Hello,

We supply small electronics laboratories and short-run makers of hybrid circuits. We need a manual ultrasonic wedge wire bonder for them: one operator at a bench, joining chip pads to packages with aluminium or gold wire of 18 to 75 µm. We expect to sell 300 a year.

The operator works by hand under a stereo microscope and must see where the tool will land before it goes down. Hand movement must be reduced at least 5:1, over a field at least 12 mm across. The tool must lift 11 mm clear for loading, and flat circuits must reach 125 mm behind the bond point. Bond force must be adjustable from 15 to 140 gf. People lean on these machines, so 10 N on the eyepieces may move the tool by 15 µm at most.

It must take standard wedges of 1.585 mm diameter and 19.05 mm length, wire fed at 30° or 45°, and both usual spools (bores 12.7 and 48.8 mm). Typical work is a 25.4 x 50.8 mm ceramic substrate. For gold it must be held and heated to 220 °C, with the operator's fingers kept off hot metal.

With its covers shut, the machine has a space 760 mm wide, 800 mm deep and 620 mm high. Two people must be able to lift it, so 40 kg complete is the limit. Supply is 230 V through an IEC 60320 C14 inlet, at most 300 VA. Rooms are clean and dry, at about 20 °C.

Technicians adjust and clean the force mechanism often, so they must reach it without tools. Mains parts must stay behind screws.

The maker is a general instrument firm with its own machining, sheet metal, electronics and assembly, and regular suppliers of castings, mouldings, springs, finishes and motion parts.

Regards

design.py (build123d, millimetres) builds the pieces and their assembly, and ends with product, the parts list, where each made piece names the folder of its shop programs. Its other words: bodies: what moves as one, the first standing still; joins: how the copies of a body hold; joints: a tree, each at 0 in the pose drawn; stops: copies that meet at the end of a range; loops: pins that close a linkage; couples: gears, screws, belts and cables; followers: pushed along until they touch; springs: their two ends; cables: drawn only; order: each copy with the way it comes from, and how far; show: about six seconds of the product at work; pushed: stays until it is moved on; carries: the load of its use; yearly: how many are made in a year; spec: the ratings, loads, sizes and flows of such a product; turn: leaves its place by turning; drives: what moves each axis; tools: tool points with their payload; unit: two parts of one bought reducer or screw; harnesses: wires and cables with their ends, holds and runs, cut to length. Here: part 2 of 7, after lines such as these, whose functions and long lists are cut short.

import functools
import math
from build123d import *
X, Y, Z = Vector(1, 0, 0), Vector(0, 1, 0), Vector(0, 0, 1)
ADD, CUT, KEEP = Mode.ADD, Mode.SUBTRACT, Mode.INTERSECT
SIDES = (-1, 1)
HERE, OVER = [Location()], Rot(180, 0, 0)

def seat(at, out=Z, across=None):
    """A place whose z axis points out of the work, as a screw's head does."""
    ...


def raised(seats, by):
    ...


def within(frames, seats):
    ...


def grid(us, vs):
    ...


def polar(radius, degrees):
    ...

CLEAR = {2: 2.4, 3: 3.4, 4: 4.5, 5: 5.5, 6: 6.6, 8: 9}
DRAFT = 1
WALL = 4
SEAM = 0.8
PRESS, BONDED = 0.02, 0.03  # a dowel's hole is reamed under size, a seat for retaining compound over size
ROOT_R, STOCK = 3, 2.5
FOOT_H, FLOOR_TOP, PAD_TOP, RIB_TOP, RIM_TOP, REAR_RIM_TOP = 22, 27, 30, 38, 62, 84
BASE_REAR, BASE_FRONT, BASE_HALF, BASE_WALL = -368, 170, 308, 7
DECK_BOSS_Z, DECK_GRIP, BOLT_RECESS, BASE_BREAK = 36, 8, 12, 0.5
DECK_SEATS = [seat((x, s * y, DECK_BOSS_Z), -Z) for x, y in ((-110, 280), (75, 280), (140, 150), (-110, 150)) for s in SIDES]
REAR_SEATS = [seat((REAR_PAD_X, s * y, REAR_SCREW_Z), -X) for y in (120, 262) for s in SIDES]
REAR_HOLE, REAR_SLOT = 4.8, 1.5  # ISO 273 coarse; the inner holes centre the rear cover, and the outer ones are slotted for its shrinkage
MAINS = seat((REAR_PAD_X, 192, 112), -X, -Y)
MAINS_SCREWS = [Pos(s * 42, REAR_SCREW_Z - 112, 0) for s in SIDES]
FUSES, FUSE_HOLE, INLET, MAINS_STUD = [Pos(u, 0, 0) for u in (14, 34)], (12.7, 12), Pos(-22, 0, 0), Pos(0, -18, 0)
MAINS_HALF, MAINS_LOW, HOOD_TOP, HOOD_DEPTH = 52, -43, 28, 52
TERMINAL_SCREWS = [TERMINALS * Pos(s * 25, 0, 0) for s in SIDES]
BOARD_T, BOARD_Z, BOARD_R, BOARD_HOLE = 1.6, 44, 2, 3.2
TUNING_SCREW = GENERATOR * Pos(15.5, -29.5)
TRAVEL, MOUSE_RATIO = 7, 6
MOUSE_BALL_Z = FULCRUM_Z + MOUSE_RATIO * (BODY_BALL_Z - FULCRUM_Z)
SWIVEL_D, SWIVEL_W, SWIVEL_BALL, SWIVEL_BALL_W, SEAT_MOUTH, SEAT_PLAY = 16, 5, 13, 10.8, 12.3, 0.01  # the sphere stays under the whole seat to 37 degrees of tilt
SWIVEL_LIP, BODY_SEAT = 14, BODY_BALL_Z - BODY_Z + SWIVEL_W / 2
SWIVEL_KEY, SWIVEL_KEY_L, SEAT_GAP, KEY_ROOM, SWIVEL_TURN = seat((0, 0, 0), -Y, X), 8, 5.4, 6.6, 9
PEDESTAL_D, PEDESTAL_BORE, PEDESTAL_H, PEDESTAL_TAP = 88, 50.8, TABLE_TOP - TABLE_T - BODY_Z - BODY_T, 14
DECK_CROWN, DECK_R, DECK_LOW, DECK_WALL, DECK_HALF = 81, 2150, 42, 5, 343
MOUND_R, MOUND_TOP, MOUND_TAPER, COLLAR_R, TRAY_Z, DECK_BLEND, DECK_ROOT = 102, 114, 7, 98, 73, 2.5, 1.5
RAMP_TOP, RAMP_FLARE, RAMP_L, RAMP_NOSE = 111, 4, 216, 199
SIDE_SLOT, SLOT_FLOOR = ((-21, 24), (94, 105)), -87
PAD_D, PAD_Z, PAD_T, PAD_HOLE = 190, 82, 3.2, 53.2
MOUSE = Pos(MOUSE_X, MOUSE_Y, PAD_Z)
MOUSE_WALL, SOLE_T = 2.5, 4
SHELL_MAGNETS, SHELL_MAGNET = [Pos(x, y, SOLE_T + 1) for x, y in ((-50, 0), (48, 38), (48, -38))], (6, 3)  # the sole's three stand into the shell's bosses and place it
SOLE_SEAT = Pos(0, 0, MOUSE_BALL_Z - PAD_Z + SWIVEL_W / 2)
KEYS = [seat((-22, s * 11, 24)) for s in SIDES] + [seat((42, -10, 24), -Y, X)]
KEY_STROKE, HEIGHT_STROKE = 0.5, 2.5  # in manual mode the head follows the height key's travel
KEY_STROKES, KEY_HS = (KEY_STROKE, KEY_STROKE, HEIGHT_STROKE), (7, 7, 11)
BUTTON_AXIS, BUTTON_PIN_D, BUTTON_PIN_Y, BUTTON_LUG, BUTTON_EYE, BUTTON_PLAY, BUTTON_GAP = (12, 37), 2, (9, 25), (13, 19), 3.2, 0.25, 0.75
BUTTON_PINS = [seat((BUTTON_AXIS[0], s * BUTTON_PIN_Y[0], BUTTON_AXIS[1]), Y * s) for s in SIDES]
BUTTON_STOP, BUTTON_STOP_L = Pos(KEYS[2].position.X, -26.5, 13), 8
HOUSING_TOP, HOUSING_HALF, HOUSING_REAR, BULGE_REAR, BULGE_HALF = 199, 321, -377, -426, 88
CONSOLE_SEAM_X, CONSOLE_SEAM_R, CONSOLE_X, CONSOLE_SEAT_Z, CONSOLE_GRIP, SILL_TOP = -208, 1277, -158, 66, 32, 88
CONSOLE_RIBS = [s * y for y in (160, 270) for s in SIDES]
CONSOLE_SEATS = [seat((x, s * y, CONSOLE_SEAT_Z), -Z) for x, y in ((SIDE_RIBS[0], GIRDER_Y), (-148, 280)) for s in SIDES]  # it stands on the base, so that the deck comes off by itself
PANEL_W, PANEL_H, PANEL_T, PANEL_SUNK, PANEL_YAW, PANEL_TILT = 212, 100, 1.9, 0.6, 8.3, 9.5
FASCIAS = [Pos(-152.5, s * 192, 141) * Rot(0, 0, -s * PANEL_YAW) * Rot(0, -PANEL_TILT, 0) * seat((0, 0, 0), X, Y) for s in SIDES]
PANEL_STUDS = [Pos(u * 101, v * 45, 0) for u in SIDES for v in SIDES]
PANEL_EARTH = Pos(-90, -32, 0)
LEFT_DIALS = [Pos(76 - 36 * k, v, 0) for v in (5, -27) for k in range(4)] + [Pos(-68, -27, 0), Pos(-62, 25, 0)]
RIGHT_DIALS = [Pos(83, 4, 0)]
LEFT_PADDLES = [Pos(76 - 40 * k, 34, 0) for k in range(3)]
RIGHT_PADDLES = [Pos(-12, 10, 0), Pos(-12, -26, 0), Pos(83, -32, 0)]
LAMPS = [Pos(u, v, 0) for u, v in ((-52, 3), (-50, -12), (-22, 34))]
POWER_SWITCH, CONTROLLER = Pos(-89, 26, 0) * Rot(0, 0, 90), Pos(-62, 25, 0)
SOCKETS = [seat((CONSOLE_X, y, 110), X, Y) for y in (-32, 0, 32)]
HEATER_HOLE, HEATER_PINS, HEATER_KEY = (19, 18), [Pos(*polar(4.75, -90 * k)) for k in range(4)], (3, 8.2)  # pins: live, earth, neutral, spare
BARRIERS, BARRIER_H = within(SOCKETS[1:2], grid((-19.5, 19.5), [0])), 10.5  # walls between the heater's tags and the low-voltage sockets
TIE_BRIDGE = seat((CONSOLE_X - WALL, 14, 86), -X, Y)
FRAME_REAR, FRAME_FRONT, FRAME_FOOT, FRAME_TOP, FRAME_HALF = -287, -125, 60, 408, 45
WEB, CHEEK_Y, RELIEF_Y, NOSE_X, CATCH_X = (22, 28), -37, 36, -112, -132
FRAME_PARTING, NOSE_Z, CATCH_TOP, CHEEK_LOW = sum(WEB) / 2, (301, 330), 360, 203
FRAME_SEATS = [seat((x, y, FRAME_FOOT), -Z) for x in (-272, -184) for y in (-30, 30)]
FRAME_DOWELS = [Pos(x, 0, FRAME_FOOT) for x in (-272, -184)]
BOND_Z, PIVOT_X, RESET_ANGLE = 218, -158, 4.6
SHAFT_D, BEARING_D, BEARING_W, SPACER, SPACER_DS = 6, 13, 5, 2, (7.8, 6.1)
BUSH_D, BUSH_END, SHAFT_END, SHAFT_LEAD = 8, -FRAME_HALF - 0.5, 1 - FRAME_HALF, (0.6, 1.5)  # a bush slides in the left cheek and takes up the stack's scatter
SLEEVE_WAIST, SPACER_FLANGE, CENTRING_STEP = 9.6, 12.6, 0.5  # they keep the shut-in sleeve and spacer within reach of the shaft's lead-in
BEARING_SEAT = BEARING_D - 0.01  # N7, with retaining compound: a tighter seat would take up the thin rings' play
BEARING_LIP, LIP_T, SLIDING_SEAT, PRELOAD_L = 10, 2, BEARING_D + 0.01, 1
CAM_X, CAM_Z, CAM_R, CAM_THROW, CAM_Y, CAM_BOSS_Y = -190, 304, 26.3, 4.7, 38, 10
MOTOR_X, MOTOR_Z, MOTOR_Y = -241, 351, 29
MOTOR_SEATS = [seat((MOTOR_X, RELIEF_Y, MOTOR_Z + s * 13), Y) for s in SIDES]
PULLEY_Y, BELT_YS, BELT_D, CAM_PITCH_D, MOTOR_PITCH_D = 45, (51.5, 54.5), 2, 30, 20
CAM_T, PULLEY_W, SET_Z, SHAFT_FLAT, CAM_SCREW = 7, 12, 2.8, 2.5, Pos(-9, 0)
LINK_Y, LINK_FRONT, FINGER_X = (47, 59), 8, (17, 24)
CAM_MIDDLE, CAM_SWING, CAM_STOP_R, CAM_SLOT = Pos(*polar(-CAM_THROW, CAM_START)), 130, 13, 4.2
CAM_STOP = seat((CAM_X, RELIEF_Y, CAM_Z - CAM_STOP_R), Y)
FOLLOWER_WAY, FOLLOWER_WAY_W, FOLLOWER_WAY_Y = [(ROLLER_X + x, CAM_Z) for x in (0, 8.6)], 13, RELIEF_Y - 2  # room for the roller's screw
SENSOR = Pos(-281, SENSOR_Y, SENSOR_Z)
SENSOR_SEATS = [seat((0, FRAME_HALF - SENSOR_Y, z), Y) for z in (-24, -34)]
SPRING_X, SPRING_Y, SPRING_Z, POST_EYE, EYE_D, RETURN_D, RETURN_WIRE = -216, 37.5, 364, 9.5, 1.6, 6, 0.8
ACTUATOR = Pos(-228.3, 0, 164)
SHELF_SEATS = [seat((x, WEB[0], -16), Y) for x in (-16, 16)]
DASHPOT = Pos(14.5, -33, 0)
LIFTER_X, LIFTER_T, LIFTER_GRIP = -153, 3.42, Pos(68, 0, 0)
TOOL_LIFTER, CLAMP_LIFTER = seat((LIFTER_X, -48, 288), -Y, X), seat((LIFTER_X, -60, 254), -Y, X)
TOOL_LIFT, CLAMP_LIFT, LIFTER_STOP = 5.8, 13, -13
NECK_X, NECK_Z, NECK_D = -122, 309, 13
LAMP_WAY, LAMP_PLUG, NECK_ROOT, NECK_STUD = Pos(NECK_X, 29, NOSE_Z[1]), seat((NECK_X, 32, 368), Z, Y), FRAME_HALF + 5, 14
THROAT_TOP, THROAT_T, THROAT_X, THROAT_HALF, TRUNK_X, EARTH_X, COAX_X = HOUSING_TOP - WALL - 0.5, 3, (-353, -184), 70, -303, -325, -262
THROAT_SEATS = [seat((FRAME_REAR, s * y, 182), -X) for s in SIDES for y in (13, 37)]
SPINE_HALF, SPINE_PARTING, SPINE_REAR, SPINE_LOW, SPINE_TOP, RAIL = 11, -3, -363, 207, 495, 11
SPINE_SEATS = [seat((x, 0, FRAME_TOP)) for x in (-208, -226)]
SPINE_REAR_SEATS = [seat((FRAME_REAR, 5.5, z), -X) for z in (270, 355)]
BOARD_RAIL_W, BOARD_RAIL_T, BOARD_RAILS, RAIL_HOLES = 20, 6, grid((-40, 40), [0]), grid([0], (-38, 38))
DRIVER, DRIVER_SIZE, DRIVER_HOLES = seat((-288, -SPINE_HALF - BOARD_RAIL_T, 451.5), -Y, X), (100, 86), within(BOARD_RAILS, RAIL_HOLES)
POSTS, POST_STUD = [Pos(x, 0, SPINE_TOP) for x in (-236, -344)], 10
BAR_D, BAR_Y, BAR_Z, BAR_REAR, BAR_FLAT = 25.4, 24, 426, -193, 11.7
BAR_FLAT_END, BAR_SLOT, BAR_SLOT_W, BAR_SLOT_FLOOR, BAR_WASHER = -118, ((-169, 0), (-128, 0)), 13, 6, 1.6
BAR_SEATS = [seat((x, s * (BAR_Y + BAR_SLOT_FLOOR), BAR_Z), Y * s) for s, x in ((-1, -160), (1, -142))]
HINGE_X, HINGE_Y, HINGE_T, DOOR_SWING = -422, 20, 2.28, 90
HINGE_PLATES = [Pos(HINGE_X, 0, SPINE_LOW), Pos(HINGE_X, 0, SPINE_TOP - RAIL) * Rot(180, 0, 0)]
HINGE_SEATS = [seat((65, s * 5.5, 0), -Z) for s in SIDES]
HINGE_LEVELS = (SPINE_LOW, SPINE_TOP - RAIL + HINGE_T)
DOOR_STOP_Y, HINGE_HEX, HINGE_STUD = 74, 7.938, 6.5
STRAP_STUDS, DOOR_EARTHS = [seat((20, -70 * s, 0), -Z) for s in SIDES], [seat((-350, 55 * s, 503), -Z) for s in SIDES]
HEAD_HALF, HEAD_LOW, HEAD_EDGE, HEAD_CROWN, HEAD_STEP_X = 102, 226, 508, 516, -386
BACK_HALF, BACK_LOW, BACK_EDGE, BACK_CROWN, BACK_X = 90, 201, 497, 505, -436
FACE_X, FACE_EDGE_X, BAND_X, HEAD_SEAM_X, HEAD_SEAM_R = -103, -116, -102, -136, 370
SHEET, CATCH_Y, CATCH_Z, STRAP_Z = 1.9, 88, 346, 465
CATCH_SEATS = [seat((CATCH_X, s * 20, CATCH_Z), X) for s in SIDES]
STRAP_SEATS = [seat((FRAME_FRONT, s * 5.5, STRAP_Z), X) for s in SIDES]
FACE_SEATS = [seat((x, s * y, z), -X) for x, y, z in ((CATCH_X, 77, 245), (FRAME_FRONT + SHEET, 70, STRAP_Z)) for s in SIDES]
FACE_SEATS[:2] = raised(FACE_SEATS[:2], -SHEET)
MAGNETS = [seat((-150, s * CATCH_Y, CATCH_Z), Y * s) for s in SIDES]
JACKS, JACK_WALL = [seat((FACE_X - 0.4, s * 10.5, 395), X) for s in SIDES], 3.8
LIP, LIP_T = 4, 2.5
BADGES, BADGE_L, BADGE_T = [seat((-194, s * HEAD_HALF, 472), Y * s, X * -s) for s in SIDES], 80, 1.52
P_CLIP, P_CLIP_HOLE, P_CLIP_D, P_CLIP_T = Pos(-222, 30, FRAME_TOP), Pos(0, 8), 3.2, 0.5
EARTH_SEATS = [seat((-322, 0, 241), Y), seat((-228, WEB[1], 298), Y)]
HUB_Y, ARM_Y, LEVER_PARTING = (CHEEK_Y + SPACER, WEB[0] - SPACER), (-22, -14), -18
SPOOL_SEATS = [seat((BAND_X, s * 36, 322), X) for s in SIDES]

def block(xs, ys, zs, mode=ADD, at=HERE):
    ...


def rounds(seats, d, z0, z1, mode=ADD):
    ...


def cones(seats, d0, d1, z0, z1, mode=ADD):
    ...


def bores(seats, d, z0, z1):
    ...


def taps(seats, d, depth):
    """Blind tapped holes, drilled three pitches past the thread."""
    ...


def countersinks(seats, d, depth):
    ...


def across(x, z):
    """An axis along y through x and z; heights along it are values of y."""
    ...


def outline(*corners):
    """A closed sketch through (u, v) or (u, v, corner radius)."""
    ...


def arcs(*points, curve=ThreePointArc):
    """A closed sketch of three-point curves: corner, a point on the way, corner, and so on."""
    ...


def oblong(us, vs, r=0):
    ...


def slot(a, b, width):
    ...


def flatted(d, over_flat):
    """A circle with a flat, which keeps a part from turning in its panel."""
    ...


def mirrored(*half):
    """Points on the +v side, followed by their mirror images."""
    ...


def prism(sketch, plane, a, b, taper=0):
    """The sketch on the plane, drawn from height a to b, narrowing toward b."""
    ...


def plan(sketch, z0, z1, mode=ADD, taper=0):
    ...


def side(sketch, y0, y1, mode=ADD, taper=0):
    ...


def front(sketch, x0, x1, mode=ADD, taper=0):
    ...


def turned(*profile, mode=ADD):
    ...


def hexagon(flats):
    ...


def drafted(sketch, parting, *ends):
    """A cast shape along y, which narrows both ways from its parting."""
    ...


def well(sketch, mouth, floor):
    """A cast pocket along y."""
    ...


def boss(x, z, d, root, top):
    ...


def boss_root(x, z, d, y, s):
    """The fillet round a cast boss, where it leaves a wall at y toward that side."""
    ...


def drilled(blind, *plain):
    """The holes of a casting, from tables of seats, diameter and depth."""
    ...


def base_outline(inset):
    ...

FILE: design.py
def make_swivel_seat():  # two are lapped to their ball, greased, and closed on it under a weight while they bond
    with BuildPart() as half:
        rounds(HERE, SWIVEL_D, 0, SWIVEL_W / 2)
        Sphere((SWIVEL_BALL + SEAT_PLAY) / 2, mode=CUT)
        bores(HERE, SEAT_MOUTH, 0, SWIVEL_W)
        block((-SEAT_GAP / 2, SEAT_GAP / 2), (-SWIVEL_D, 0), (0, SWIVEL_W), CUT)
    return half.part


# Mouse
SKIRT = ((-70, 0), (-59, 35), (-28, 57), (10, 62), (48, 55), (73, 33), (80, 0))
HUMP = ((-38, 0), (-33, 21), (-12, 29), (18, 31), (49, 30), (68, 20), (74, 0))
CREST, BRIM = Vector(9, 0, 0), 31
# The shell's section where it is widest: the way in from the edge, and the height
MOUSE_RISE = ((0, 1), (1.3, 8.5), (7, 14.3), (18, 16.5), (28.5, 19), (BRIM, 26), (33.5, 38), (40, 48.5), (49, 53.7), (57.5, 55))


def mouse_wire(way, inset, z):
    """A level line of the shell: the skirt's outline passes into the hump's across the brim, and that shrinks to the crest."""
    half = [Vector(a) + (Vector(b) - a) * min(way / BRIM, 1) + (CREST - b) * max(way / BRIM - 1, 0) for a, b in zip(SKIRT, HUMP)]
    points = [p - (p - CREST).normalized() * inset + Z * z for p in half + [Vector(p.X, -p.Y) for p in half[-2:0:-1]]]
    tangents = [(ahead - back) / 2 for back, ahead in zip(points[-1:] + points, points[1:] + points[:1])]
    return Wire([Edge.make_spline(points, tangents, periodic=True, parameters=list(range(len(points) + 1)), scale=False)])


@functools.cache
def mouse_body(inset):
    rise = Edge.make_spline([Vector(p) for p in MOUSE_RISE])
    return Solid.make_loft([mouse_wire(p.X, inset, p.Y - inset) for p in rise.positions([k / 24 for k in range(25)])])


def key_field(k, gap):
    """The room that a mouse button takes out of the hump."""
    if k < 2:
        return prism(oblong((-45, 2 - gap), (26 + gap, 60)), Plane.XZ, -SIDES[k] * gap / 2, -SIDES[k] * 40)
    return prism(oblong((29 + gap, 55 - gap), (18 + gap, 32 - gap), 5 - gap), Plane.XZ, 18, 40)


def make_mouse_shell():
    with BuildPart() as shell:
        add(mouse_body(0))
        add(mouse_body(MOUSE_WALL) - [s * Solid.make_cylinder(5, 30, Plane.XY.offset(-1)) for s in SHELL_MAGNETS], mode=CUT)
        (x, z), back = BUTTON_AXIS, KEYS[2].position.Y - KEY_HS[2] - 2 * BUTTON_PLAY
        rib, spans = oblong((x - 5, x + 5), (z - 3.5, 60), 3), ((BUTTON_PIN_Y[0], BUTTON_LUG[0] - BUTTON_PLAY), (BUTTON_LUG[1] + BUTTON_PLAY, 35))
        sleeve = prism(oblong((26, 58), (BUTTON_STOP.position.Z, 60)), Plane.XZ, -back, 36)
        add([wall & mouse_body(1) for wall in (sleeve, *(prism(rib, Plane.XZ, s * a, s * b) for a, b in spans for s in SIDES))])
        for k in range(3):
            add(key_field(k, 0), mode=CUT)
        for s in SIDES:
            side(slot((0, z), BUTTON_AXIS, BUTTON_PIN_D + 0.1), s * (BUTTON_PIN_Y[0] - 1), s * (BUTTON_PIN_Y[1] + 0.1), CUT)
        bores([BUTTON_STOP], BUTTON_PIN_D + 0.1, 0, BUTTON_STOP_L)
        bores(SHELL_MAGNETS, SHELL_MAGNET[0] + 0.1, 0, SHELL_MAGNET[1])
        bores(SHELL_MAGNETS, SHELL_MAGNET[0] + 0.4, -1, 0)
    return shell.part


def make_mouse_button(k):
    (x, z), r = BUTTON_AXIS, BUTTON_EYE
    lug = outline((-8, z - r), (x + r, z - r, 3), (x + r, z + r, 3), (0, z + r), (0, 60), (-8, 60))
    with BuildPart() as button:
        add(mouse_body(0))
        add(mouse_body(MOUSE_WALL), mode=CUT)
        add(key_field(k, BUTTON_GAP), mode=KEEP)
        stem = Solid.make_cylinder(3.3, 20, Plane(KEYS[k] * Pos(0, 0, KEY_HS[k])))
        add([mouse_body(1) & part for part in (stem, prism(lug, Plane.XZ, *(-SIDES[k] * y for y in BUTTON_LUG)))])
        bores([BUTTON_PINS[k]], BUTTON_PIN_D + 0.2, 0, BUTTON_LUG[1])
    return button.part


def make_height_button():
    (x, y, z), back = BUTTON_STOP.position, KEYS[2].position.Y - KEY_HS[2]
    with BuildPart() as button:
        add(Pos(0, -3, 0) * mouse_body(0))
        add(key_field(2, BUTTON_PLAY), mode=KEEP)
        split(bisect_by=Plane.XZ.offset(35.6), keep=Keep.BOTTOM)
        front(outline((back - 3, 18), (back, 21.5), (back, 35), (0, 35), (0, 18)), 0, 60, CUT)  # the ramp lets the shell down past the plunger
        plan(slot((x, y), (x, y - HEIGHT_STROKE), BUTTON_PIN_D + 2 * BUTTON_PLAY), z, z + BUTTON_STOP_L + 0.5, CUT)
    return button.part


def make_mouse_sole(seat_d=SWIVEL_D + BONDED):
    ball = MOUSE_BALL_Z - PAD_Z
    with BuildPart() as sole:
        extrude(Face(mouse_wire(0, 3.5, 0)), SOLE_T, dir=Z)
        turned((0, SOLE_T), (25, SOLE_T), (12, ball - 6), (11.5, ball + SWIVEL_W / 2), (0, ball + SWIVEL_W / 2))
        plan(oblong((-26, -8), (-15, 15), 2), SOLE_T, KEYS[0].position.Z)
        plan(oblong((36, 48), (KEYS[2].position.Y, -3), 1.5), SOLE_T, 29)
        turned((0, 0), (23.5, 0), (SWIVEL_LIP / 2, ball - 4), (SWIVEL_LIP / 2, ball), (0, ball), mode=CUT)
        bores([SOLE_SEAT], seat_d, -SWIVEL_W, 0)
        block((-KEY_ROOM / 2, KEY_ROOM / 2), (-SWIVEL_D, 0), (ball - 7.5, ball + SWIVEL_W), CUT)
        bores(SHELL_MAGNETS, SHELL_MAGNET[0] + 0.1, -SHELL_MAGNET[1], 0)
    return sole.part


def make_mouse_pad():
    with BuildPart() as pad:
        rounds(HERE, PAD_D, -PAD_T, 0)
        bores(HERE, PAD_HOLE, -PAD_T, 0)  # its edge stops the mouse rod
    return pad.part


# Deck, console and rear cover
def crown(inset):
    return Solid.make_cylinder(DECK_R - inset, 800, Plane((0, -400, DECK_CROWN - DECK_R), x_dir=-Z, z_dir=Y))


def console_seam(gap):
    return Solid.make_cylinder(CONSOLE_SEAM_R + gap, 300, Plane((CONSOLE_SEAM_X + CONSOLE_SEAM_R, 0, 0)))


def deck_outline():
    half = ((-163, 331, 7), (20, DECK_HALF), (260, 317, 30), (274, 225), (269, 139, 32), None, (220, 116, 28))
    points = mirrored(*half)
    return arcs(*points[:7], (208, 0), *points[7:], (-204, 0))


def deck_body(inset):
    rim = Face(deck_outline().face().outer_wire().offset_2d(-inset)) if inset else deck_outline().face()
    root = Vector(polar(MOUND_R - inset, 90 + RAMP_FLARE))
    toe = root + Vector(polar(RAMP_L - 2 * inset, RAMP_FLARE))
    with BuildPart(mode=Mode.PRIVATE) as ramp:
        plan(arcs((root.X, -root.Y), None, (toe.X, -toe.Y, 9), (RAMP_NOSE - inset, 0), (toe.X, toe.Y, 9), None, (root.X, root.Y), (inset - MOUND_R, 0)), RIM_TOP, MOUND_TOP, taper=MOUND_TAPER)
        side(outline((-MOUND_R, RAMP_TOP - inset), (33, RAMP_TOP - inset, 60), (215, 72.5 - inset), (215, 130), (-MOUND_R, 130)), -130, 130, CUT)
        if not inset:
            fillet([e for e in ramp.edges() if e.bounding_box().min.Z > RIM_TOP + 1], DECK_BLEND)
        plan(Sketch([Face(Wire.make_circle(COLLAR_R - inset))]), RIM_TOP, MOUND_TOP - inset, taper=MOUND_TAPER)
        if not inset:
            fillet([e for e in ramp.edges(Select.LAST) if e.length > COLLAR_R / 4 and RIM_TOP + 1 < e.bounding_box().min.Z < MOUND_TOP - 1], 1.2)
            fillet(ramp.edges().group_by(Axis.Z)[-1], 2)
    with BuildPart(mode=Mode.PRIVATE) as tray:
        plan(arcs((115 - inset, -74 - inset, 28 + inset), None, (195 + inset, -104 - inset, 11 + inset), (187 + inset, 0), (195 + inset, 104 + inset, 11 + inset), None, (115 - inset, 74 + inset, 28 + inset), None),
             96, TRAY_Z - inset, taper=12)
        if not inset:
            fillet(tray.edges().group_by(Axis.Z)[0], DECK_BLEND)
    with BuildPart(mode=Mode.PRIVATE) as body:
        plan(Sketch([rim]), DECK_LOW - inset, DECK_CROWN + 5)
        add(crown(inset), mode=KEEP)
        fillet(body.faces().sort_by(Axis.Z)[-1].edges(), 6 - inset)
        for shape, mode in ((ramp.part, ADD), (tray.part, CUT)):
            add(shape, mode=mode)
            if not inset:
                fillet(body.edges(Select.NEW), DECK_ROOT)
        bores([MOUSE], PAD_D + 1 + 2 * inset, -PAD_T - inset, 5)
    return body.part


def make_deck():
    with BuildPart(mode=Mode.PRIVATE) as ribs:  # over the rim of the base and behind the slot, they keep fingers out
        plan(base_outline(2), RIM_TOP + 2, MOUND_TOP)
        plan(base_outline(6), RIM_TOP, MOUND_TOP, CUT)
        split(bisect_by=Plane.YZ.offset(-148))
        block((-30, 36), (SLOT_FLOOR, SLOT_FLOOR + 3), (88, MOUND_TOP))
        add(deck_body(DECK_WALL - 1), mode=KEEP)
    with BuildPart() as deck:
        add(deck_body(0))
        add(deck_body(DECK_WALL), mode=CUT)
        bores(HERE, PEDESTAL_D + 3 * TRAVEL + 1, DECK_CROWN, MOUND_TOP)
        bores([MOUSE], 58, -12, 0)
        side(oblong(*SIDE_SLOT, 3), -110, SLOT_FLOOR, CUT)
        add(ribs.part)
        add(console_body(-SEAM, DECK_LOW), mode=CUT)
        for s in DECK_SEATS:
            top = DECK_CROWN - s.position.X ** 2 / (2 * DECK_R) - 3
            cones([s], 15, 13.5, DECK_BOSS_Z - top, 0)
        bores(DECK_SEATS, 5, -10, 0)
    return deck.part


def make_slot_plug():
    with BuildPart() as plug:
        side(oblong(*((a + 0.15, b - 0.15) for a, b in SIDE_SLOT), 2.85), -110, SLOT_FLOOR)
        plan(arcs((-25, -95), (0, -98), (25, -97.5), None, (25, SLOT_FLOOR), None, (-25, SLOT_FLOOR), None), *SIDE_SLOT[1], KEEP)
        side(oblong(*((a + 3, b - 3) for a, b in SIDE_SLOT), 1.5), SLOT_FLOOR, SLOT_FLOOR - 6, CUT, DRAFT)
    return plug.part


def console_body(inset, low=CONSOLE_SEAT_Z):
    with BuildPart(mode=Mode.PRIVATE) as wing:
        plan(outline((-220, 40), (-110, 40), (-110, 304.5 - inset), (-220, 336 - inset)), low, HOUSING_TOP - inset)
        split(bisect_by=Plane(FASCIAS[1]).offset(-1.5 * inset), keep=Keep.BOTTOM)
        fillet([e for e in wing.edges() if e.center().Z > 70 and e.center().Y > 41 and e.center().X > -219], 5 - inset)
        if inset <= 0:
            plan(outline((-170, 55), (CONSOLE_X - inset, 55), (-129 - inset, 298), (-170, 298)), low, SILL_TOP)
    with BuildPart(mode=Mode.PRIVATE) as body:
        plan(outline(*mirrored((CONSOLE_X - inset, 60 - inset / 2, 4), (-180 - inset, 85 - inset / 2), (-220, 85 - inset / 2))), low, HOUSING_TOP - inset)
        add([wing.part, wing.part.mirror(Plane.XZ)])
    return body.part


def make_console_front():
    window = outline((-101, -40), (-96, -40, 2), (-96, -45), (96, -45), (96, -40, 2), (101, -40), (101, 40), (96, 40, 2), (96, 45), (-96, 45), (-96, 40, 2), (-101, 40))
    recess = oblong((-PANEL_W / 2 - 0.7, PANEL_W / 2 + 0.7), (-PANEL_H / 2 - 0.7, PANEL_H / 2 + 0.7), 2)
    with BuildPart() as console:
        add(console_body(0))
        add(console_body(WALL), mode=CUT)
        for s in SIDES:  # ledges close the gap beside the base
            add(prism(oblong((-220, -110), (s * (BASE_HALF - BASE_WALL), s * DECK_HALF)), Plane.XY, CONSOLE_SEAT_Z, CONSOLE_SEAT_Z + WALL) & console_body(WALL / 2))
        add(console_seam(0), mode=KEEP)
        for s in CONSOLE_SEATS:
            x, y, z = s.position
            add(prism(oblong((x - 7, -110), (y - 7, y + 7)), Plane.XY, z, z + 13) & console_body(WALL / 2))
        block((-1, 1), (-14, 14), (-WALL - BARRIER_H, -WALL), at=BARRIERS)
        block((-5, 5), (-2.5, 2.5), (0, MOUNT_H), at=[TIE_BRIDGE])
        block((-2.5, 2.5), (-2.5, 2.5), (0, 2), CUT, [TIE_BRIDGE])
        bores(CONSOLE_SEATS, 5, -10, 0)
        for y in CONSOLE_RIBS:  # their tails carry the edge of the rear cover
            tail, under = CONSOLE_SEAM_X + y ** 2 / (2 * CONSOLE_SEAM_R) - 10, HOUSING_TOP - WALL
            rib = prism(outline((tail, under - 4), (tail, under - 1), (tail + 3, under), (-140, under), (-140, under - 4)), Plane.XZ, -y - 2, -y + 2)
            add(rib & console_body(WALL / 2))
        for fascia in FASCIAS:
            extrude(fascia * Pos(0, 0, -PANEL_SUNK - PANEL_T) * recess, 4, dir=X, mode=CUT)
            add(prism(window, Plane(fascia), -7, 0), mode=CUT)
        bores(within(FASCIAS, PANEL_STUDS), CLEAR[3], -7, 0)
        plan(oblong((-230, -165), (-48, 48), 3), HOUSING_TOP - 6, HOUSING_TOP, CUT)
        block((-8, 8), (-8, 8), (-5, 0), CUT, SOCKETS[:1])
        add(prism(flatted(*(size + 0.1 for size in HEATER_HOLE)), Plane(SOCKETS[1]), -5, 0), mode=CUT)
        bores(SOCKETS[2:], 9, -5, 0)
        bores(across(-160, 120) + across(-160, 148), CLEAR[4], 308, 330)
    return console.part


def make_panel(right):
    with BuildPart() as panel:
        plan(oblong((-PANEL_W / 2, PANEL_W / 2), (-PANEL_H / 2, PANEL_H / 2), 2), -PANEL_T, 0)
        bores(PANEL_STUDS, 3, -PANEL_T, 0)
        bores([PANEL_EARTH], 4, -PANEL_T, 0)
        bores(RIGHT_DIALS if right else LEFT_DIALS, 10.2, -PANEL_T, 0)
        block((-6, 6), (-7.5, 7.5), (-PANEL_T, 0), CUT, RIGHT_PADDLES if right else LEFT_PADDLES)
        if right:
            block((-35.5, 35.5), (-14.5, 14.5), (-PANEL_T, 0), CUT, [CONTROLLER])  # panel cut-out 71 x 29
        else:
            block((-9.55, 9.55), (-6.4, 6.4), (-PANEL_T, 0), CUT, [POWER_SWITCH])
            bores(LAMPS, 3.1, -PANEL_T, 0)
    return panel.part


def rear_cover_body(inset):
    rear, half, top = HOUSING_REAR + inset, HOUSING_HALF - inset, HOUSING_TOP - inset
    with BuildPart(mode=Mode.PRIVATE) as body:
        plan(arcs((-160 + inset, half), (-270, half - 6.5), (rear, half - 20), None, (rear, BULGE_HALF - inset, 3 + inset), None, (BULGE_REAR + inset, BULGE_HALF - 2 - inset, 8 - inset), None,
                  (BULGE_REAR + inset, inset + 2 - BULGE_HALF, 8 - inset), None, (rear, inset - BULGE_HALF, 3 + inset), None, (rear, 20 - half), (-270, 6.5 - half), (-160 + inset, -half), None, curve=Spline), 40 - inset, top)
        fillet([body.edges().sort_by_distance((rear, s * (half - 20), 100))[0] for s in SIDES], 8 - inset)
        fillet([e for e in body.edges().group_by(Axis.Z)[-1] if e.center().X < -165], 5 - inset)
        side(outline((rear, 30), (rear, 105 + inset), (BULGE_REAR - 2 + inset, 146 + inset), (BULGE_REAR - 2 + inset, 30)), -BULGE_HALF - 10, BULGE_HALF + 10, CUT)
    return body.part


def make_rear_cover():
    with BuildPart() as cover:
        add(rear_cover_body(0))
        add(rear_cover_body(WALL), mode=CUT)
        for s in SIDES:  # ledges close the gap beside the base
            add(prism(outline((HOUSING_REAR, s * 289), (-165, s * 311), (-165, s * HOUSING_HALF), (HOUSING_REAR, s * HOUSING_HALF)), Plane.XY, 68, 71) & rear_cover_body(WALL / 2))
        add(console_seam(SEAM), mode=CUT)
        side(arcs((-150, 46), (-290, 53), (-385, 68), None, (-385, 30), None, (-150, 30), None), -330, 330, CUT)
        plan(oblong((-345, -150), (-62, 62), 8), HOUSING_TOP - 6, HOUSING_TOP, CUT)
        rounds(REAR_SEATS, 12, 0, 5)
        bores(REAR_SEATS[:2], REAR_HOLE, 0, 9)
        for x, y, z in (s.position for s in REAR_SEATS[2:]):
            front(slot((y - REAR_SLOT / 2, z), (y + REAR_SLOT / 2, z), REAR_HOLE), HOUSING_REAR - 1, x, CUT)
        add(prism(oblong((-46, 46), (-20, 20), 4), Plane(MAINS), 0, 10), mode=CUT)
        for y in (-192, 192):  # vents
            for z in (150, 160, 170):
                front(slot((y - 45, z), (y + 45, z), 4), HOUSING_REAR - 1, HOUSING_REAR + 5, CUT)
    return cover.part


def make_throat_guard(s):  # it keeps fingers out of the base while the doors are open
    (rear, nose), low, middle, flank = THROAT_X, THROAT_TOP - THROAT_T, s * SEAM / 2, s * (FRAME_HALF + 1)
    tongue = ((-276, flank, 2), (-276, 20, 3), (nose, 20, 3)) if s < 0 else ((-273, flank, 2), (-273, 30, 2), (-249.5, 30, 2), (-249.5, 14, 1), (-206, 14, 1), (-206, 30, 2), (nose, 30, 3))
    pot, dashpot = ACTUATOR.position, (ACTUATOR * DASHPOT).position
    ways = ((TRUNK_X, -22, 6), (dashpot.X, dashpot.Y, 17.2)) if s < 0 else ((TRUNK_X, 22, 8.5), (EARTH_X, 25, 5), (COAX_X, 46, 5))
    with BuildPart() as guard:
        plan(outline((rear, middle), (FRAME_REAR, middle), (FRAME_REAR, flank), *tongue, (nose, s * THROAT_HALF, 5), (rear, s * THROAT_HALF, 10)), low, THROAT_TOP)
        front(outline((middle, low), (middle, 175, 3), (s * FRAME_HALF, 175, 3), (s * FRAME_HALF, low)), FRAME_REAR - THROAT_T, FRAME_REAR)
        fillet(guard.edges().sort_by_distance((FRAME_REAR - THROAT_T, s * FRAME_HALF / 2, low))[0], 3)
        for x, y, width in ways:
            plan(slot((x, y), (x, y - 70 * s), width), low, THROAT_TOP, CUT)
        bores(THROAT_SEATS, CLEAR[4], 0, THROAT_T)
        if s < 0:
            plan(slot((pot.X, pot.Y), (pot.X, THROAT_HALF), 44), low, THROAT_TOP, CUT)
            front(outline((-40, low), (-40, pot.Z + 3, 3), (8, pot.Z + 3, 3), (8, low)), dashpot.X + 8.6, dashpot.X + 8.6 + THROAT_T)
        else:
            bores([Pos(pot.X, pot.Y)], 44, low, THROAT_TOP)
            bores([TUNING_SCREW], 8, 0, THROAT_TOP)  # for the tool that tunes the generator
    return guard.part


def make_mains_plate():  # its hood covers the terminals of the inlet and the fuses
    with BuildPart() as plate:
        front(outline((MAINS_LOW, 0), (HOOD_TOP - SHEET, 0, SHEET), (HOOD_TOP - SHEET, -HOOD_DEPTH), (HOOD_TOP, -HOOD_DEPTH), (HOOD_TOP, SHEET, 2 * SHEET), (MAINS_LOW, SHEET)), -MAINS_HALF, MAINS_HALF)
        fillet(plate.edges().filter_by(Axis.Z).group_by(Axis.Y)[0] + plate.edges().filter_by(Axis.Y).group_by(Axis.Z)[0], 3)
        bores(MAINS_SCREWS, CLEAR[3], 0, SHEET)
        add([prism(flatted(*FUSE_HOLE), Plane(fuse), 0, SHEET) for fuse in FUSES], mode=CUT)
        bores([MAINS_STUD], 4, 0, SHEET)
        block((-13.75, 13.75), (-10, 10), (0, SHEET), CUT, [INLET])  # IEC 60320 C14
        bores(TERMINAL_SCREWS, 4.2, -SHEET, 0)
    return plate.part


def make_board(size, holes):
    with BuildPart() as board:
        plan(oblong((-size[0] / 2, size[0] / 2), (-size[1] / 2, size[1] / 2), BOARD_R), 0, BOARD_T)
        bores(holes, BOARD_HOLE, 0, BOARD_T)
    return board.part

def make_board_rail():
    with BuildPart() as rail:
        plan(oblong((-BOARD_RAIL_W / 2, BOARD_RAIL_W / 2), (-DRIVER_SIZE[1] / 2, DRIVER_SIZE[1] / 2), BOARD_R), -BOARD_RAIL_T, 0)
        bores(RAIL_HOLES, CLEAR[3], -BOARD_RAIL_T, 0)
    return rail.part


# Head covers
def head_seam(gap):
    return Solid.make_cylinder(HEAD_SEAM_R + gap, 400, Plane((HEAD_SEAM_X + HEAD_SEAM_R, 0, 150)))


def neck_collar(root):
    with BuildPart(mode=Mode.PRIVATE) as collar:
        turned((0, root), (8, root), (13, root + 6, 2), (12, HEAD_HALF + 4, 2), (0, HEAD_HALF + 4))
    return across(NECK_X, NECK_Z)[0] * collar.part


def crowned(half, low, edge, top):
    return arcs((-half, low), None, (half, low), None, (half, edge), (0, top), (-half, edge), None)


@functools.cache
def door_body(inset):
    half, step = HEAD_HALF - inset, HEAD_STEP_X + inset
    with BuildPart(mode=Mode.PRIVATE) as panel:
        front(crowned(half, BACK_LOW, HEAD_EDGE - inset, HEAD_CROWN - inset), step - 5, -100)
        side(arcs((-100, HEAD_LOW + inset), (-245, 229 + inset), (step, 245 + inset), None, (step, 530), None, (-100, 530), None, curve=Spline), -110, 110, KEEP)
        fillet(panel.edges().sort_by_distance((step, 0, 245 + inset))[0], 12 - inset)
        if not inset:
            fillet([e for e in panel.edges() if e.center().X < -101 and (abs(e.center().Y) > half - 1 or e.center().Z > HEAD_EDGE)], 4)
    with BuildPart(mode=Mode.PRIVATE) as body:
        loft([Plane.YZ.offset(x) * crowned(BACK_HALF - inset, BACK_LOW - inset, BACK_EDGE - inset, top - inset).face() for x, top in ((BACK_X + inset, BACK_CROWN), (step + 12, HEAD_CROWN - 1))], ruled=True)
        fillet([e for e in body.edges() if e.center().X < step and e.center().Z > BACK_LOW + 1], 5 - inset)
        block((step, CONSOLE_X + 1 - inset), (inset - BACK_HALF, BACK_HALF - inset), (BACK_LOW - inset, 260))
        add(panel.part)
    return body.part


@functools.cache
def make_right_door():
    with BuildPart() as door:
        add(door_body(0))
        add(door_body(WALL), mode=CUT)
        add(head_seam(SEAM), mode=CUT)
        plan(oblong((-450, -90), (SEAM / 2, 120)), 190, 520, KEEP)
        plan(outline((BACK_X + 0.6, 0), (BACK_X + 5, 4.2, 6), (BACK_X + 12, 5.2, 20), (BACK_X + 20, 4.8, 15), (BACK_X + 30, 0)), 190, 520, CUT)  # swing relief
        block((-170, -100), (0, 66), (190, HEAD_LOW + 8), CUT)
        bores(POSTS, 22, 0, 25)
        add(Solid.make_cylinder(190, 80, Plane((-200, 0, HEAD_CROWN + 190), x_dir=Y, z_dir=(1, 0, -0.035))), mode=CUT)
        lug = outline((BACK_X, HINGE_Y - 8), (HINGE_X + 8, HINGE_Y - 8, 7), (HINGE_X + 8, BACK_HALF), (BACK_X, BACK_HALF))
        for z, high in zip(HINGE_LEVELS, (10, 25)):
            add(prism(lug, Plane.XY, z + 1.5, z + high) & door_body(WALL / 2))
            bores([Pos(HINGE_X, HINGE_Y, z)], 5.2, 0, 11)
        x, y, z = DOOR_EARTHS[1].position  # the boss of the earth strap
        add(prism(slot((x, y), (x, HEAD_HALF), 8), Plane.XY, z, HEAD_CROWN) & door_body(WALL / 2))
        bores(DOOR_EARTHS[1:], 4, -7, 0)
        rounds(MAGNETS[1:], 15, 0.5, HEAD_HALF - CATCH_Y - 2)
        bores(MAGNETS[1:], 10.1, 0, 3)
    return door.part


def make_door(s):
    with BuildPart() as door:
        add(make_right_door() if s > 0 else make_right_door().mirror(Plane.XZ))
        if s > 0:
            add(neck_collar(HEAD_HALF - 9) - head_seam(SEAM))
            bores(across(NECK_X, NECK_Z), NECK_D + 5, 90, 110)
    return door.part


def front_cover_body(inset):
    half = HEAD_HALF - inset
    with BuildPart(mode=Mode.PRIVATE) as body:
        front(crowned(half, HEAD_LOW - inset, HEAD_EDGE - inset, HEAD_CROWN - inset), -150 - inset, -95)
        plan(arcs((FACE_EDGE_X - 2 - inset, -110), (FACE_X - inset, 0), (FACE_EDGE_X - 2 - inset, 110), None, (-160, 110), None, (-160, -110), None), 200, 520, KEEP)
        if not inset:
            fillet([e for e in body.edges() if e.center().X > -149 and e.center().Z > HEAD_LOW + 1], 4)
        side(outline((FACE_X + 2.4 - inset, 447), (FACE_X - 15.6 - inset, 522), (-90, 522), (-90, 447)), -110, 110, CUT)
        scoop = Pos(-108, 0, 478) * Rot(0, -31, 0) * Pos(330, 0, -30)
        rounds([scoop], 660 + 2 * inset, 0, 100, CUT)
        for crease, r in () if inset else (((-108, 0, 478), 8), ((FACE_X, 0, 457), 3)):
            fillet(body.edges().sort_by_distance(crease)[0], r)
    return body.part


def make_front_cover():
    bosses = [seat((0, s * BAR_Y, BAR_Z), X) for s in SIDES]
    with BuildPart(mode=Mode.PRIVATE) as band:
        front(outline((-62, 200), (62, 200), (62, 340, 15), (-62, 340, 15)), BAND_X - 7, BAND_X, taper=45)
        fillet(band.edges().group_by(Axis.X)[-1], 3)
        split(bisect_by=Plane.XY.offset(HEAD_LOW))
    with BuildPart(mode=Mode.PRIVATE) as nose:
        turned((0, -107.5), (23, -107.5), (18, -93, 3), (0, -93))
    with BuildPart(mode=Mode.PRIVATE) as lip:  # the doors shut over it
        for inset, reach, mode in ((WALL / 2, 0, ADD), (WALL + SEAM, LIP, ADD), (WALL + SEAM + LIP_T, 2 * LIP, CUT)):
            add(prism(crowned(HEAD_HALF - inset, NECK_Z + 15, HEAD_EDGE - inset, HEAD_CROWN - inset), Plane.YZ, -150, FACE_X) & head_seam(reach), mode=mode)
        add(front_cover_body(WALL / 4), mode=KEEP)
    with BuildPart() as cover:
        add(front_cover_body(0))
        add([band.part, *(s * nose.part for s in bosses), neck_collar(HEAD_HALF - 40)])
        add(front_cover_body(WALL), mode=CUT)
        add(head_seam(0), mode=KEEP)
        add(lip.part)
        for s in FACE_SEATS:
            rounds([s], 11, s.position.X + 112.8, 0)
        bores(FACE_SEATS, 5, -9, 0)
        rounds(SPOOL_SEATS, 11, NOSE_X - BAND_X, -3)
        bores(SPOOL_SEATS, CLEAR[4], -11, 0)
        bores(bosses, BAR_D + 0.6, -115, -90)
        bores(JACKS, 8, -8, 0)
        bores(JACKS, 12.5, 0, 1)
        front(oblong((-36, 38), (200, 298), 4), -120, -95, CUT)
        for lifter in (TOOL_LIFTER, CLAMP_LIFTER):
            y = lifter.position.Y - LIFTER_T / 2
            front(slot((y, 200), (y, 302), 6), -120, -95, CUT)
        bores(across(NECK_X, NECK_Z), NECK_D + 3, 50, 110)
    return cover.part


def make_name_plate():
    end = BADGE_L / 2
    with BuildPart() as plate:
        plan(outline(*mirrored((-end, 10, 1), (22 - end, 10, 1), (22 - end, 7.5, 1), (end, 7.5, 1))), 0, BADGE_T)
    return plate.part


# Head frame
LIFTERS, SHELF_PAD, LEVER_SLOT_X, LEVER_SLOT_R = [TOOL_LIFTER, CLAMP_LIFTER], ((-254, -203), (140, 165)), -180, 8
PIVOT_SEATS = [seat((PIVOT_X, s * FRAME_HALF, BOND_Z), Y * s) for s in SIDES]
CAM_SEAT, CAM_BORE_L = [seat((CAM_X, RELIEF_Y, CAM_Z), Y)], RELIEF_Y - CAM_BOSS_Y - LIP_T
MOTOR_SEAT_D, MOTOR_NOSE_D, PIVOT_RELIEF = 33, 14, 12
FRAME_TOOLING = [seat((x, WEB[1], z), Y) for x, z in ((-255, 99), (-218, 99), (-195, 384), (-165, 384), (-262, 300))]
FRAME_TAPS = ((FRAME_SEATS, 6, 14), (raised(SPOOL_SEATS, NOSE_X - BAND_X) + within([SENSOR], SENSOR_SEATS), 4, 10), (LIFTERS, 4, 7), ([seat((NECK_X, FRAME_HALF, NECK_Z), Y)], 8, 15))
FRAME_THREADS = ((SPINE_SEATS, 5, 14), (SPINE_REAR_SEATS + CATCH_SEATS + THROAT_SEATS, 4, 13), (EARTH_SEATS[1:], 5, 7), ([P_CLIP * P_CLIP_HOLE], 3, 9))
FRAME_FITS = ((within(FRAME_DOWELS, [OVER]), 5 + BONDED, 8), (within(LIFTERS, [Pos(0, LIFTER_STOP)]) + [seat((SPRING_X, WEB[1], SPRING_Z), Y)], 3 - PRESS, 8), ([CAM_STOP], 4 - PRESS, 8))
FRAME_HOLES = ((raised(within([ACTUATOR], SHELF_SEATS), WEB[1] - WEB[0]), CLEAR[4], 7), ([LAMP_WAY], 5, NOSE_Z[1] - NECK_Z), (PIVOT_SEATS[1:], SHAFT_D + 0.2, PIVOT_RELIEF),
               ([seat((x, WEB[1], 390), Y) for x in (-233, -227, -148)], 2.5, 7))


def head_casting(pads):
    """The frame as cast, with so much stock on the pads of its left side."""
    rear, foot, top, inner, right = FRAME_REAR - STOCK - 1, FRAME_FOOT - STOCK - 1, FRAME_TOP + STOCK + 1, FRAME_REAR + 8, FRAME_HALF + STOCK
    nose, catch, column = NOSE_X + STOCK + 1, CATCH_X + STOCK + 1, -168
    low, waist = oblong((inner, -194), (78, 120), 6), ((-197, 127, 6), (column - 8, 153, 6))
    with BuildPart(mode=Mode.PRIVATE) as casting:
        drafted(outline((rear, foot, 3), (-174, foot, 3), (-174, 84, 6), (-186, 94, 6), (-186, 128, 6), (column, 150, 6), (column, CHEEK_LOW + 1, 3), (-144, CHEEK_LOW + 1, 10), (-144, NOSE_Z[0] + 0.5, 3),
                        (nose, NOSE_Z[0] + 0.5, 3), (nose, NOSE_Z[1] + 3, 3), (catch, NOSE_Z[1] + 3, 3), (catch, CATCH_TOP - 7, 3), (FRAME_FRONT, CATCH_TOP - 3, 3), (FRAME_FRONT, top, 12), (rear, top, 16)),
                FRAME_PARTING, -FRAME_HALF, right)
        for pocket in (low, outline((inner, 127, 6), *waist, (column - 8, 232, 6), (-162, 240, 6), (-162, 310, 6), (-141, 322, 6), (-141, 397, 6), (inner, 397, 6))):
            well(pocket, -FRAME_HALF, WEB[0])
        for pocket in (low, outline((-275, 127, 6), *waist, (column - 8, 222, 6), (-275, 222, 6)), oblong((-275, -198), (230, 317), 5),
                       outline((-275, 324, 5), (-141, 324, 5), (-141, 362, 5), (-133, 368, 5), (-133, 400, 5), (-275, 400, 5))):
            well(pocket, right, WEB[1])
        well(oblong((-225, -136), (268, 345), 8), right, RELIEF_Y)
        for x, z, d, k in ((CAM_X, CAM_Z, 24, 0), (CAM_X, CAM_Z, 24, 1), (MOTOR_X, MOTOR_Z, 46, 1)):
            boss(x, z, d, FRAME_PARTING, (CAM_BOSS_Y, RELIEF_Y)[k])
            boss_root(x, z, d, WEB[k], SIDES[k])
        boss(PIVOT_X, BOND_Z, 14, 2 - FRAME_HALF, -FRAME_HALF - pads)
        for window in (oblong((-250, -204), (236, 283), 4), oblong((-255, -200), (172, 214), 4)):
            for y in WEB:
                side(window, y, FRAME_PARTING, CUT, 3 * DRAFT)
        side(oblong(*SHELF_PAD, 4), WEB[0] + 1, WEB[0] - pads, taper=10)
        for s in LIFTERS:
            side(slot((LIFTER_X, s.position.Z), (LIFTER_X, s.position.Z + LIFTER_STOP), 14), 1 - FRAME_HALF, s.position.Y - pads, taper=DRAFT)
    return casting.part


def make_head_frame():
    motor = across(MOTOR_X, MOTOR_Z)
    with BuildPart() as frame:
        add(head_casting(0))
        block((FRAME_REAR, NOSE_X), (-70, FRAME_HALF), (FRAME_FOOT, FRAME_TOP), KEEP)
        block((CATCH_X, NOSE_X), (-FRAME_HALF, FRAME_HALF), (NOSE_Z[1], CATCH_TOP), CUT)
        front(oblong((CHEEK_Y, WEB[0]), (CHEEK_LOW, NOSE_Z[0] + 3), LEVER_SLOT_R), LEVER_SLOT_X, NOSE_X, CUT)
        bores(across(PIVOT_X, BOND_Z), SHAFT_D, -FRAME_HALF, FRAME_HALF)
        bores(across(PIVOT_X, BOND_Z), BUSH_D, -FRAME_HALF, CHEEK_Y)
        bores(across(CAM_X, CAM_Z), BEARING_LIP, CAM_BOSS_Y, RELIEF_Y)
        bores(CAM_SEAT, BEARING_SEAT, -CAM_BORE_L, 0)
        side(slot(*FOLLOWER_WAY, FOLLOWER_WAY_W), FOLLOWER_WAY_Y, RELIEF_Y, CUT)
        bores(motor, MOTOR_SEAT_D, WEB[0], MOTOR_Y)
        bores(motor, MOTOR_NOSE_D, MOTOR_Y, RELIEF_Y)
        countersinks(MOTOR_SEATS, 3, 8)
        bores(FRAME_TOOLING, CLEAR[5], -7, 0)
        drilled(FRAME_TAPS, FRAME_THREADS, FRAME_FITS, FRAME_HOLES)
    return frame.part


RAIL_TOP, RAIL_UNDER, RAIL_REAR, BAR_PAD, SPINE_CORNER = FRAME_TOP + RAIL - 1, SPINE_TOP - RAIL, -351, ((-192, -128), (BAR_Z - 12, BAR_Z + 12)), 3.2
SCREW_LANDS = ((((-236, -198), (RAIL_TOP, 432)), -SPINE_HALF), (((-310, FRAME_REAR - 8), (220, 397)), 1))
SPINE_LUGS, SPINE_EYE = (((-184, -169), (440, 453)), ((-140, -128), (440, 450))), seat((-142, SPINE_HALF, 465), Y)
STEP_RELIEF = seat((RAIL_REAR - 2, SPINE_HALF, RAIL_UNDER + 2.5), Y)
SPINE_TOOLING = [seat((-328, 0, z), Y) for z in (285, 372)]
SPINE_TAPS = ((within(HINGE_PLATES, HINGE_SEATS) + STRAP_SEATS, 4, 10),)
SPINE_THREADS = ((raised(within([DRIVER], DRIVER_HOLES), -BOARD_RAIL_T), 3, 2 * SPINE_HALF), (raised(BAR_SEATS, -BAR_SLOT_FLOOR - BAR_FLAT), 6, 25), (POSTS, 6, RAIL + 2), (EARTH_SEATS[:1], 5, 7))
SPINE_HOLES = ((within(SPINE_SEATS, [OVER]), CLEAR[5], RAIL + 3), (within(SPINE_REAR_SEATS, [OVER]), CLEAR[4], 9), ([SPINE_EYE], 3, 2 * SPINE_HALF + 2))


def spine_casting(pads):
    nose, top, under, back, low = FRAME_FRONT + STOCK, SPINE_TOP + STOCK, FRAME_TOP - STOCK, FRAME_REAR + STOCK, SPINE_LOW - STOCK
    window = outline((-153, 446, 4), (-153, RAIL_UNDER, 4), (-348, RAIL_UNDER, 3), (-348, RAIL_TOP + 2, 4), (-196, RAIL_TOP + 2, 4), (-196, 446, 4))
    with BuildPart(mode=Mode.PRIVATE) as casting:
        drafted(outline((nose, under, 2), (nose, top, 2), (RAIL_REAR - STOCK, top, 2), (RAIL_REAR - STOCK, RAIL_UNDER + STOCK, 3), (SPINE_REAR, RAIL_UNDER + STOCK, 2), (SPINE_REAR, low, 2), (back, low, 2), (back, under, 4)),
                SPINE_PARTING, -SPINE_HALF, SPINE_HALF)
        for s in SIDES:
            side(window, SPINE_PARTING + 15 * s, SPINE_PARTING, CUT, 1.5 * DRAFT)
            well(oblong((-350, FRAME_REAR - 10), (SPINE_LOW + 12, 398), 5), s * SPINE_HALF, SPINE_PARTING + 3 * s)
            side(oblong(*BAR_PAD, 3), s * SPINE_HALF, s * (BAR_Y - BAR_FLAT + STOCK), taper=3 * DRAFT)
            fillet(casting.edges(Select.LAST).group_by(Axis.Y)[0 if s > 0 else -1], 2.2)
        for lug in SPINE_LUGS:
            drafted(oblong(*lug, 3), SPINE_PARTING, -SPINE_HALF - 1, SPINE_HALF + 1)
        block((SPINE_REAR - 1, 0), (BAR_FLAT - BAR_Y - pads, BAR_Y - BAR_FLAT + pads), (0, top + 1), KEEP)
    return casting.part


def spine_outline():
    return outline((FRAME_FRONT, FRAME_TOP), (FRAME_FRONT, SPINE_TOP), (RAIL_REAR, SPINE_TOP), (RAIL_REAR, RAIL_UNDER), (SPINE_REAR - 1, RAIL_UNDER), (SPINE_REAR - 1, SPINE_LOW), (FRAME_REAR, SPINE_LOW),
                   (FRAME_REAR, FRAME_TOP, SPINE_CORNER))


def make_rear_frame():
    with BuildPart() as frame:
        add(spine_casting(0))
        side(spine_outline(), -BAR_Y, BAR_Y, KEEP)
        for land, floor in SCREW_LANDS:
            side(oblong(*land, 4), floor, BAR_Y, CUT)
        bores([STEP_RELIEF], 6.5, -2 * SPINE_HALF, 0)  # corner relief
        bores(SPINE_TOOLING, CLEAR[5], -7, 0)
        drilled(SPINE_TAPS, SPINE_THREADS, SPINE_HOLES)
    return frame.part


def make_shelf_post():
    with BuildPart() as post:
        turned((0, -POST_STUD), (2.3, -POST_STUD), (3, 0.7 - POST_STUD), (3, -2), (2.3, -2), (2.3, 0), (10, 0), (10, 22, 1), (0, 22))
    return post.part


def channel(half, leg, t, r):
    """Section of a strip bent up at both ends; its web lies from -t to 0."""
    return outline((-half, leg), (-half, -t, r + t), (half, -t, r + t), (half, leg), (half - t, leg), (half - t, 0, r), (t - half, 0, r), (t - half, leg))


def make_hinge_plate(lower):
    with BuildPart() as plate:
        plan(outline(*mirrored((28, 10, 3), (-8, 10, 9), (-8, 40, 10), (6, 80, 3), (38, 80, 3), (38, 62, 1.5), (42, 62, 1.5), (42, 66), (53, 66), (53, 48, 3), (70, 44, 3))), -HINGE_T, 0)
        front(channel(DOOR_STOP_Y, 34, HINGE_T, HINGE_T), 42, 53)
        fillet(plate.edges().filter_by(Axis.Y).group_by(Axis.Z)[-1], 2)
        if lower:
            plan(slot((44, -38), (44, 38), 13), -HINGE_T, 0, CUT)
        else:
            bores(STRAP_STUDS, 3, 0, HINGE_T)
        bores(HINGE_SEATS + within(grid([0], (-HINGE_Y, HINGE_Y)), [OVER]), CLEAR[4], 0, HINGE_T)
        bores(across(47.5, 28), 3, -DOOR_STOP_Y, DOOR_STOP_Y)
    return plate.part


def make_hinge_pin():
    with BuildPart() as pin:
        turned((0, -HINGE_STUD), (1.5, -HINGE_STUD), (2, 0.5 - HINGE_STUD), (2, -1.6), (1.5, -1.6), (1.5, 0), (2.5, 0), (2.5, 7), (1.8, 8), (0, 8))
        plan(hexagon(HINGE_HEX), 0, 1.5)
    return pin.part


def make_catch_bracket():
    leg = FACE_SEATS[1].position
    inner, outer, low = leg.Y - 6, leg.Y + 5.5, leg.Z - CATCH_Z - 8
    with BuildPart() as bracket:
        add(prism(channel(CATCH_Y, 26, SHEET, SHEET), Plane((0, 0, 0), x_dir=Y, z_dir=Z), -10, 10))
        fillet(bracket.edges().filter_by(Axis.Y).group_by(Axis.X)[0], 3)
        for s in SIDES:
            front(outline((s * (inner - 6), 0), (s * (inner - 6), -10), (s * inner, -10, 4), (s * inner, low, 3), (s * outer, low, 3), (s * outer, 0)), 0, SHEET)
        bores(within([Pos(-CATCH_X, 0, -CATCH_Z)], CATCH_SEATS + FACE_SEATS[:2]), CLEAR[4], -3, 3)
    return bracket.part


def make_cover_strap():
    with BuildPart() as strap:
        plan(oblong((-78, 78), (-8, 8), 3), 0, SHEET)
        bores([Pos(s.position.Y, 0) for s in STRAP_SEATS + FACE_SEATS[2:]], CLEAR[4], 0, SHEET)
    return strap.part


# Height drive
def make_pivot_shaft(d=SHAFT_D - 0.01):
    length, tip = LINK_Y[1] - SHAFT_END, SHAFT_D / 2 - SHAFT_LEAD[0]
    lead = (d / 2 - tip) * SHAFT_LEAD[1] / SHAFT_LEAD[0]
    with BuildPart() as shaft:
        turned((0, 0), (2.6, 0), (d / 2, d / 2 - 2.6), (d / 2, length - lead), (tip, length), (0, length))
        taps([Pos(0, 0, length), OVER], 3, 9)
    return shaft.part


def make_sliding_bush():
    with BuildPart() as bush:
        rounds(HERE, BUSH_D - 0.02, BUSH_END, HUB_Y[0])
        chamfer(bush.edges().group_by(Axis.Z)[-1], 0.2)
        bores(HERE, SHAFT_D, BUSH_END, HUB_Y[0])
    return bush.part


def make_centred_spacer(d, length):
    with BuildPart() as spacer:
        rounds(HERE, SPACER_DS[0], 0, length)
        rounds(HERE, d, CENTRING_STEP, length - CENTRING_STEP)
        bores(HERE, SPACER_DS[1], 0, length)
    return spacer.part


def make_ring(outer, inner, height):
    with BuildPart() as ring:
        rounds(HERE, outer, 0, height)
        bores(HERE, inner, 0, height)
    return ring.part


def shaft_flat(z):
    block((-4, 4), (-4, -SHAFT_FLAT), (z - 2.5, z + 2.5), CUT)


def make_cam_shaft(stock=0):
    r, end = SHAFT_D / 2 + stock - 0.01, 46  # it slips through its bearings, with retaining compound
    with BuildPart() as shaft:
        turned((0, -2), (3.9, -2), (3.9, 0), (2.75, 0), (2.75, 1.1), (r, 1.1), (r, end - 0.4 - stock), (2.6, end), (0, end))
        cones(HERE, 0, 2.3, end - 2, end, CUT)
        shaft_flat(PULLEY_Y + SET_Z - CAM_BOSS_Y - LIP_T)
    return shaft.part


def cam_slot():
    with BuildSketch(mode=Mode.PRIVATE) as sketch:
        with BuildLine(mode=Mode.PRIVATE):
            way = CenterArc((0, 0), CAM_STOP_R, 90 - CAM_SWING, CAM_SWING)
        SlotArc(way, CAM_SLOT)
    return sketch.sketch


def make_cam(stock=0):
    with BuildPart() as cam:
        rounds([CAM_MIDDLE], 2 * (CAM_R + stock), 0, CAM_T)
        chamfer(cam.edges().filter_by(GeomType.CIRCLE), 0.3 + stock)
        bores(HERE, SHAFT_D - stock, 0, CAM_T)
        bores([CAM_SCREW], 3, 0, CAM_T)
        plan(cam_slot(), 0, CAM_T, CUT)
    return cam.part
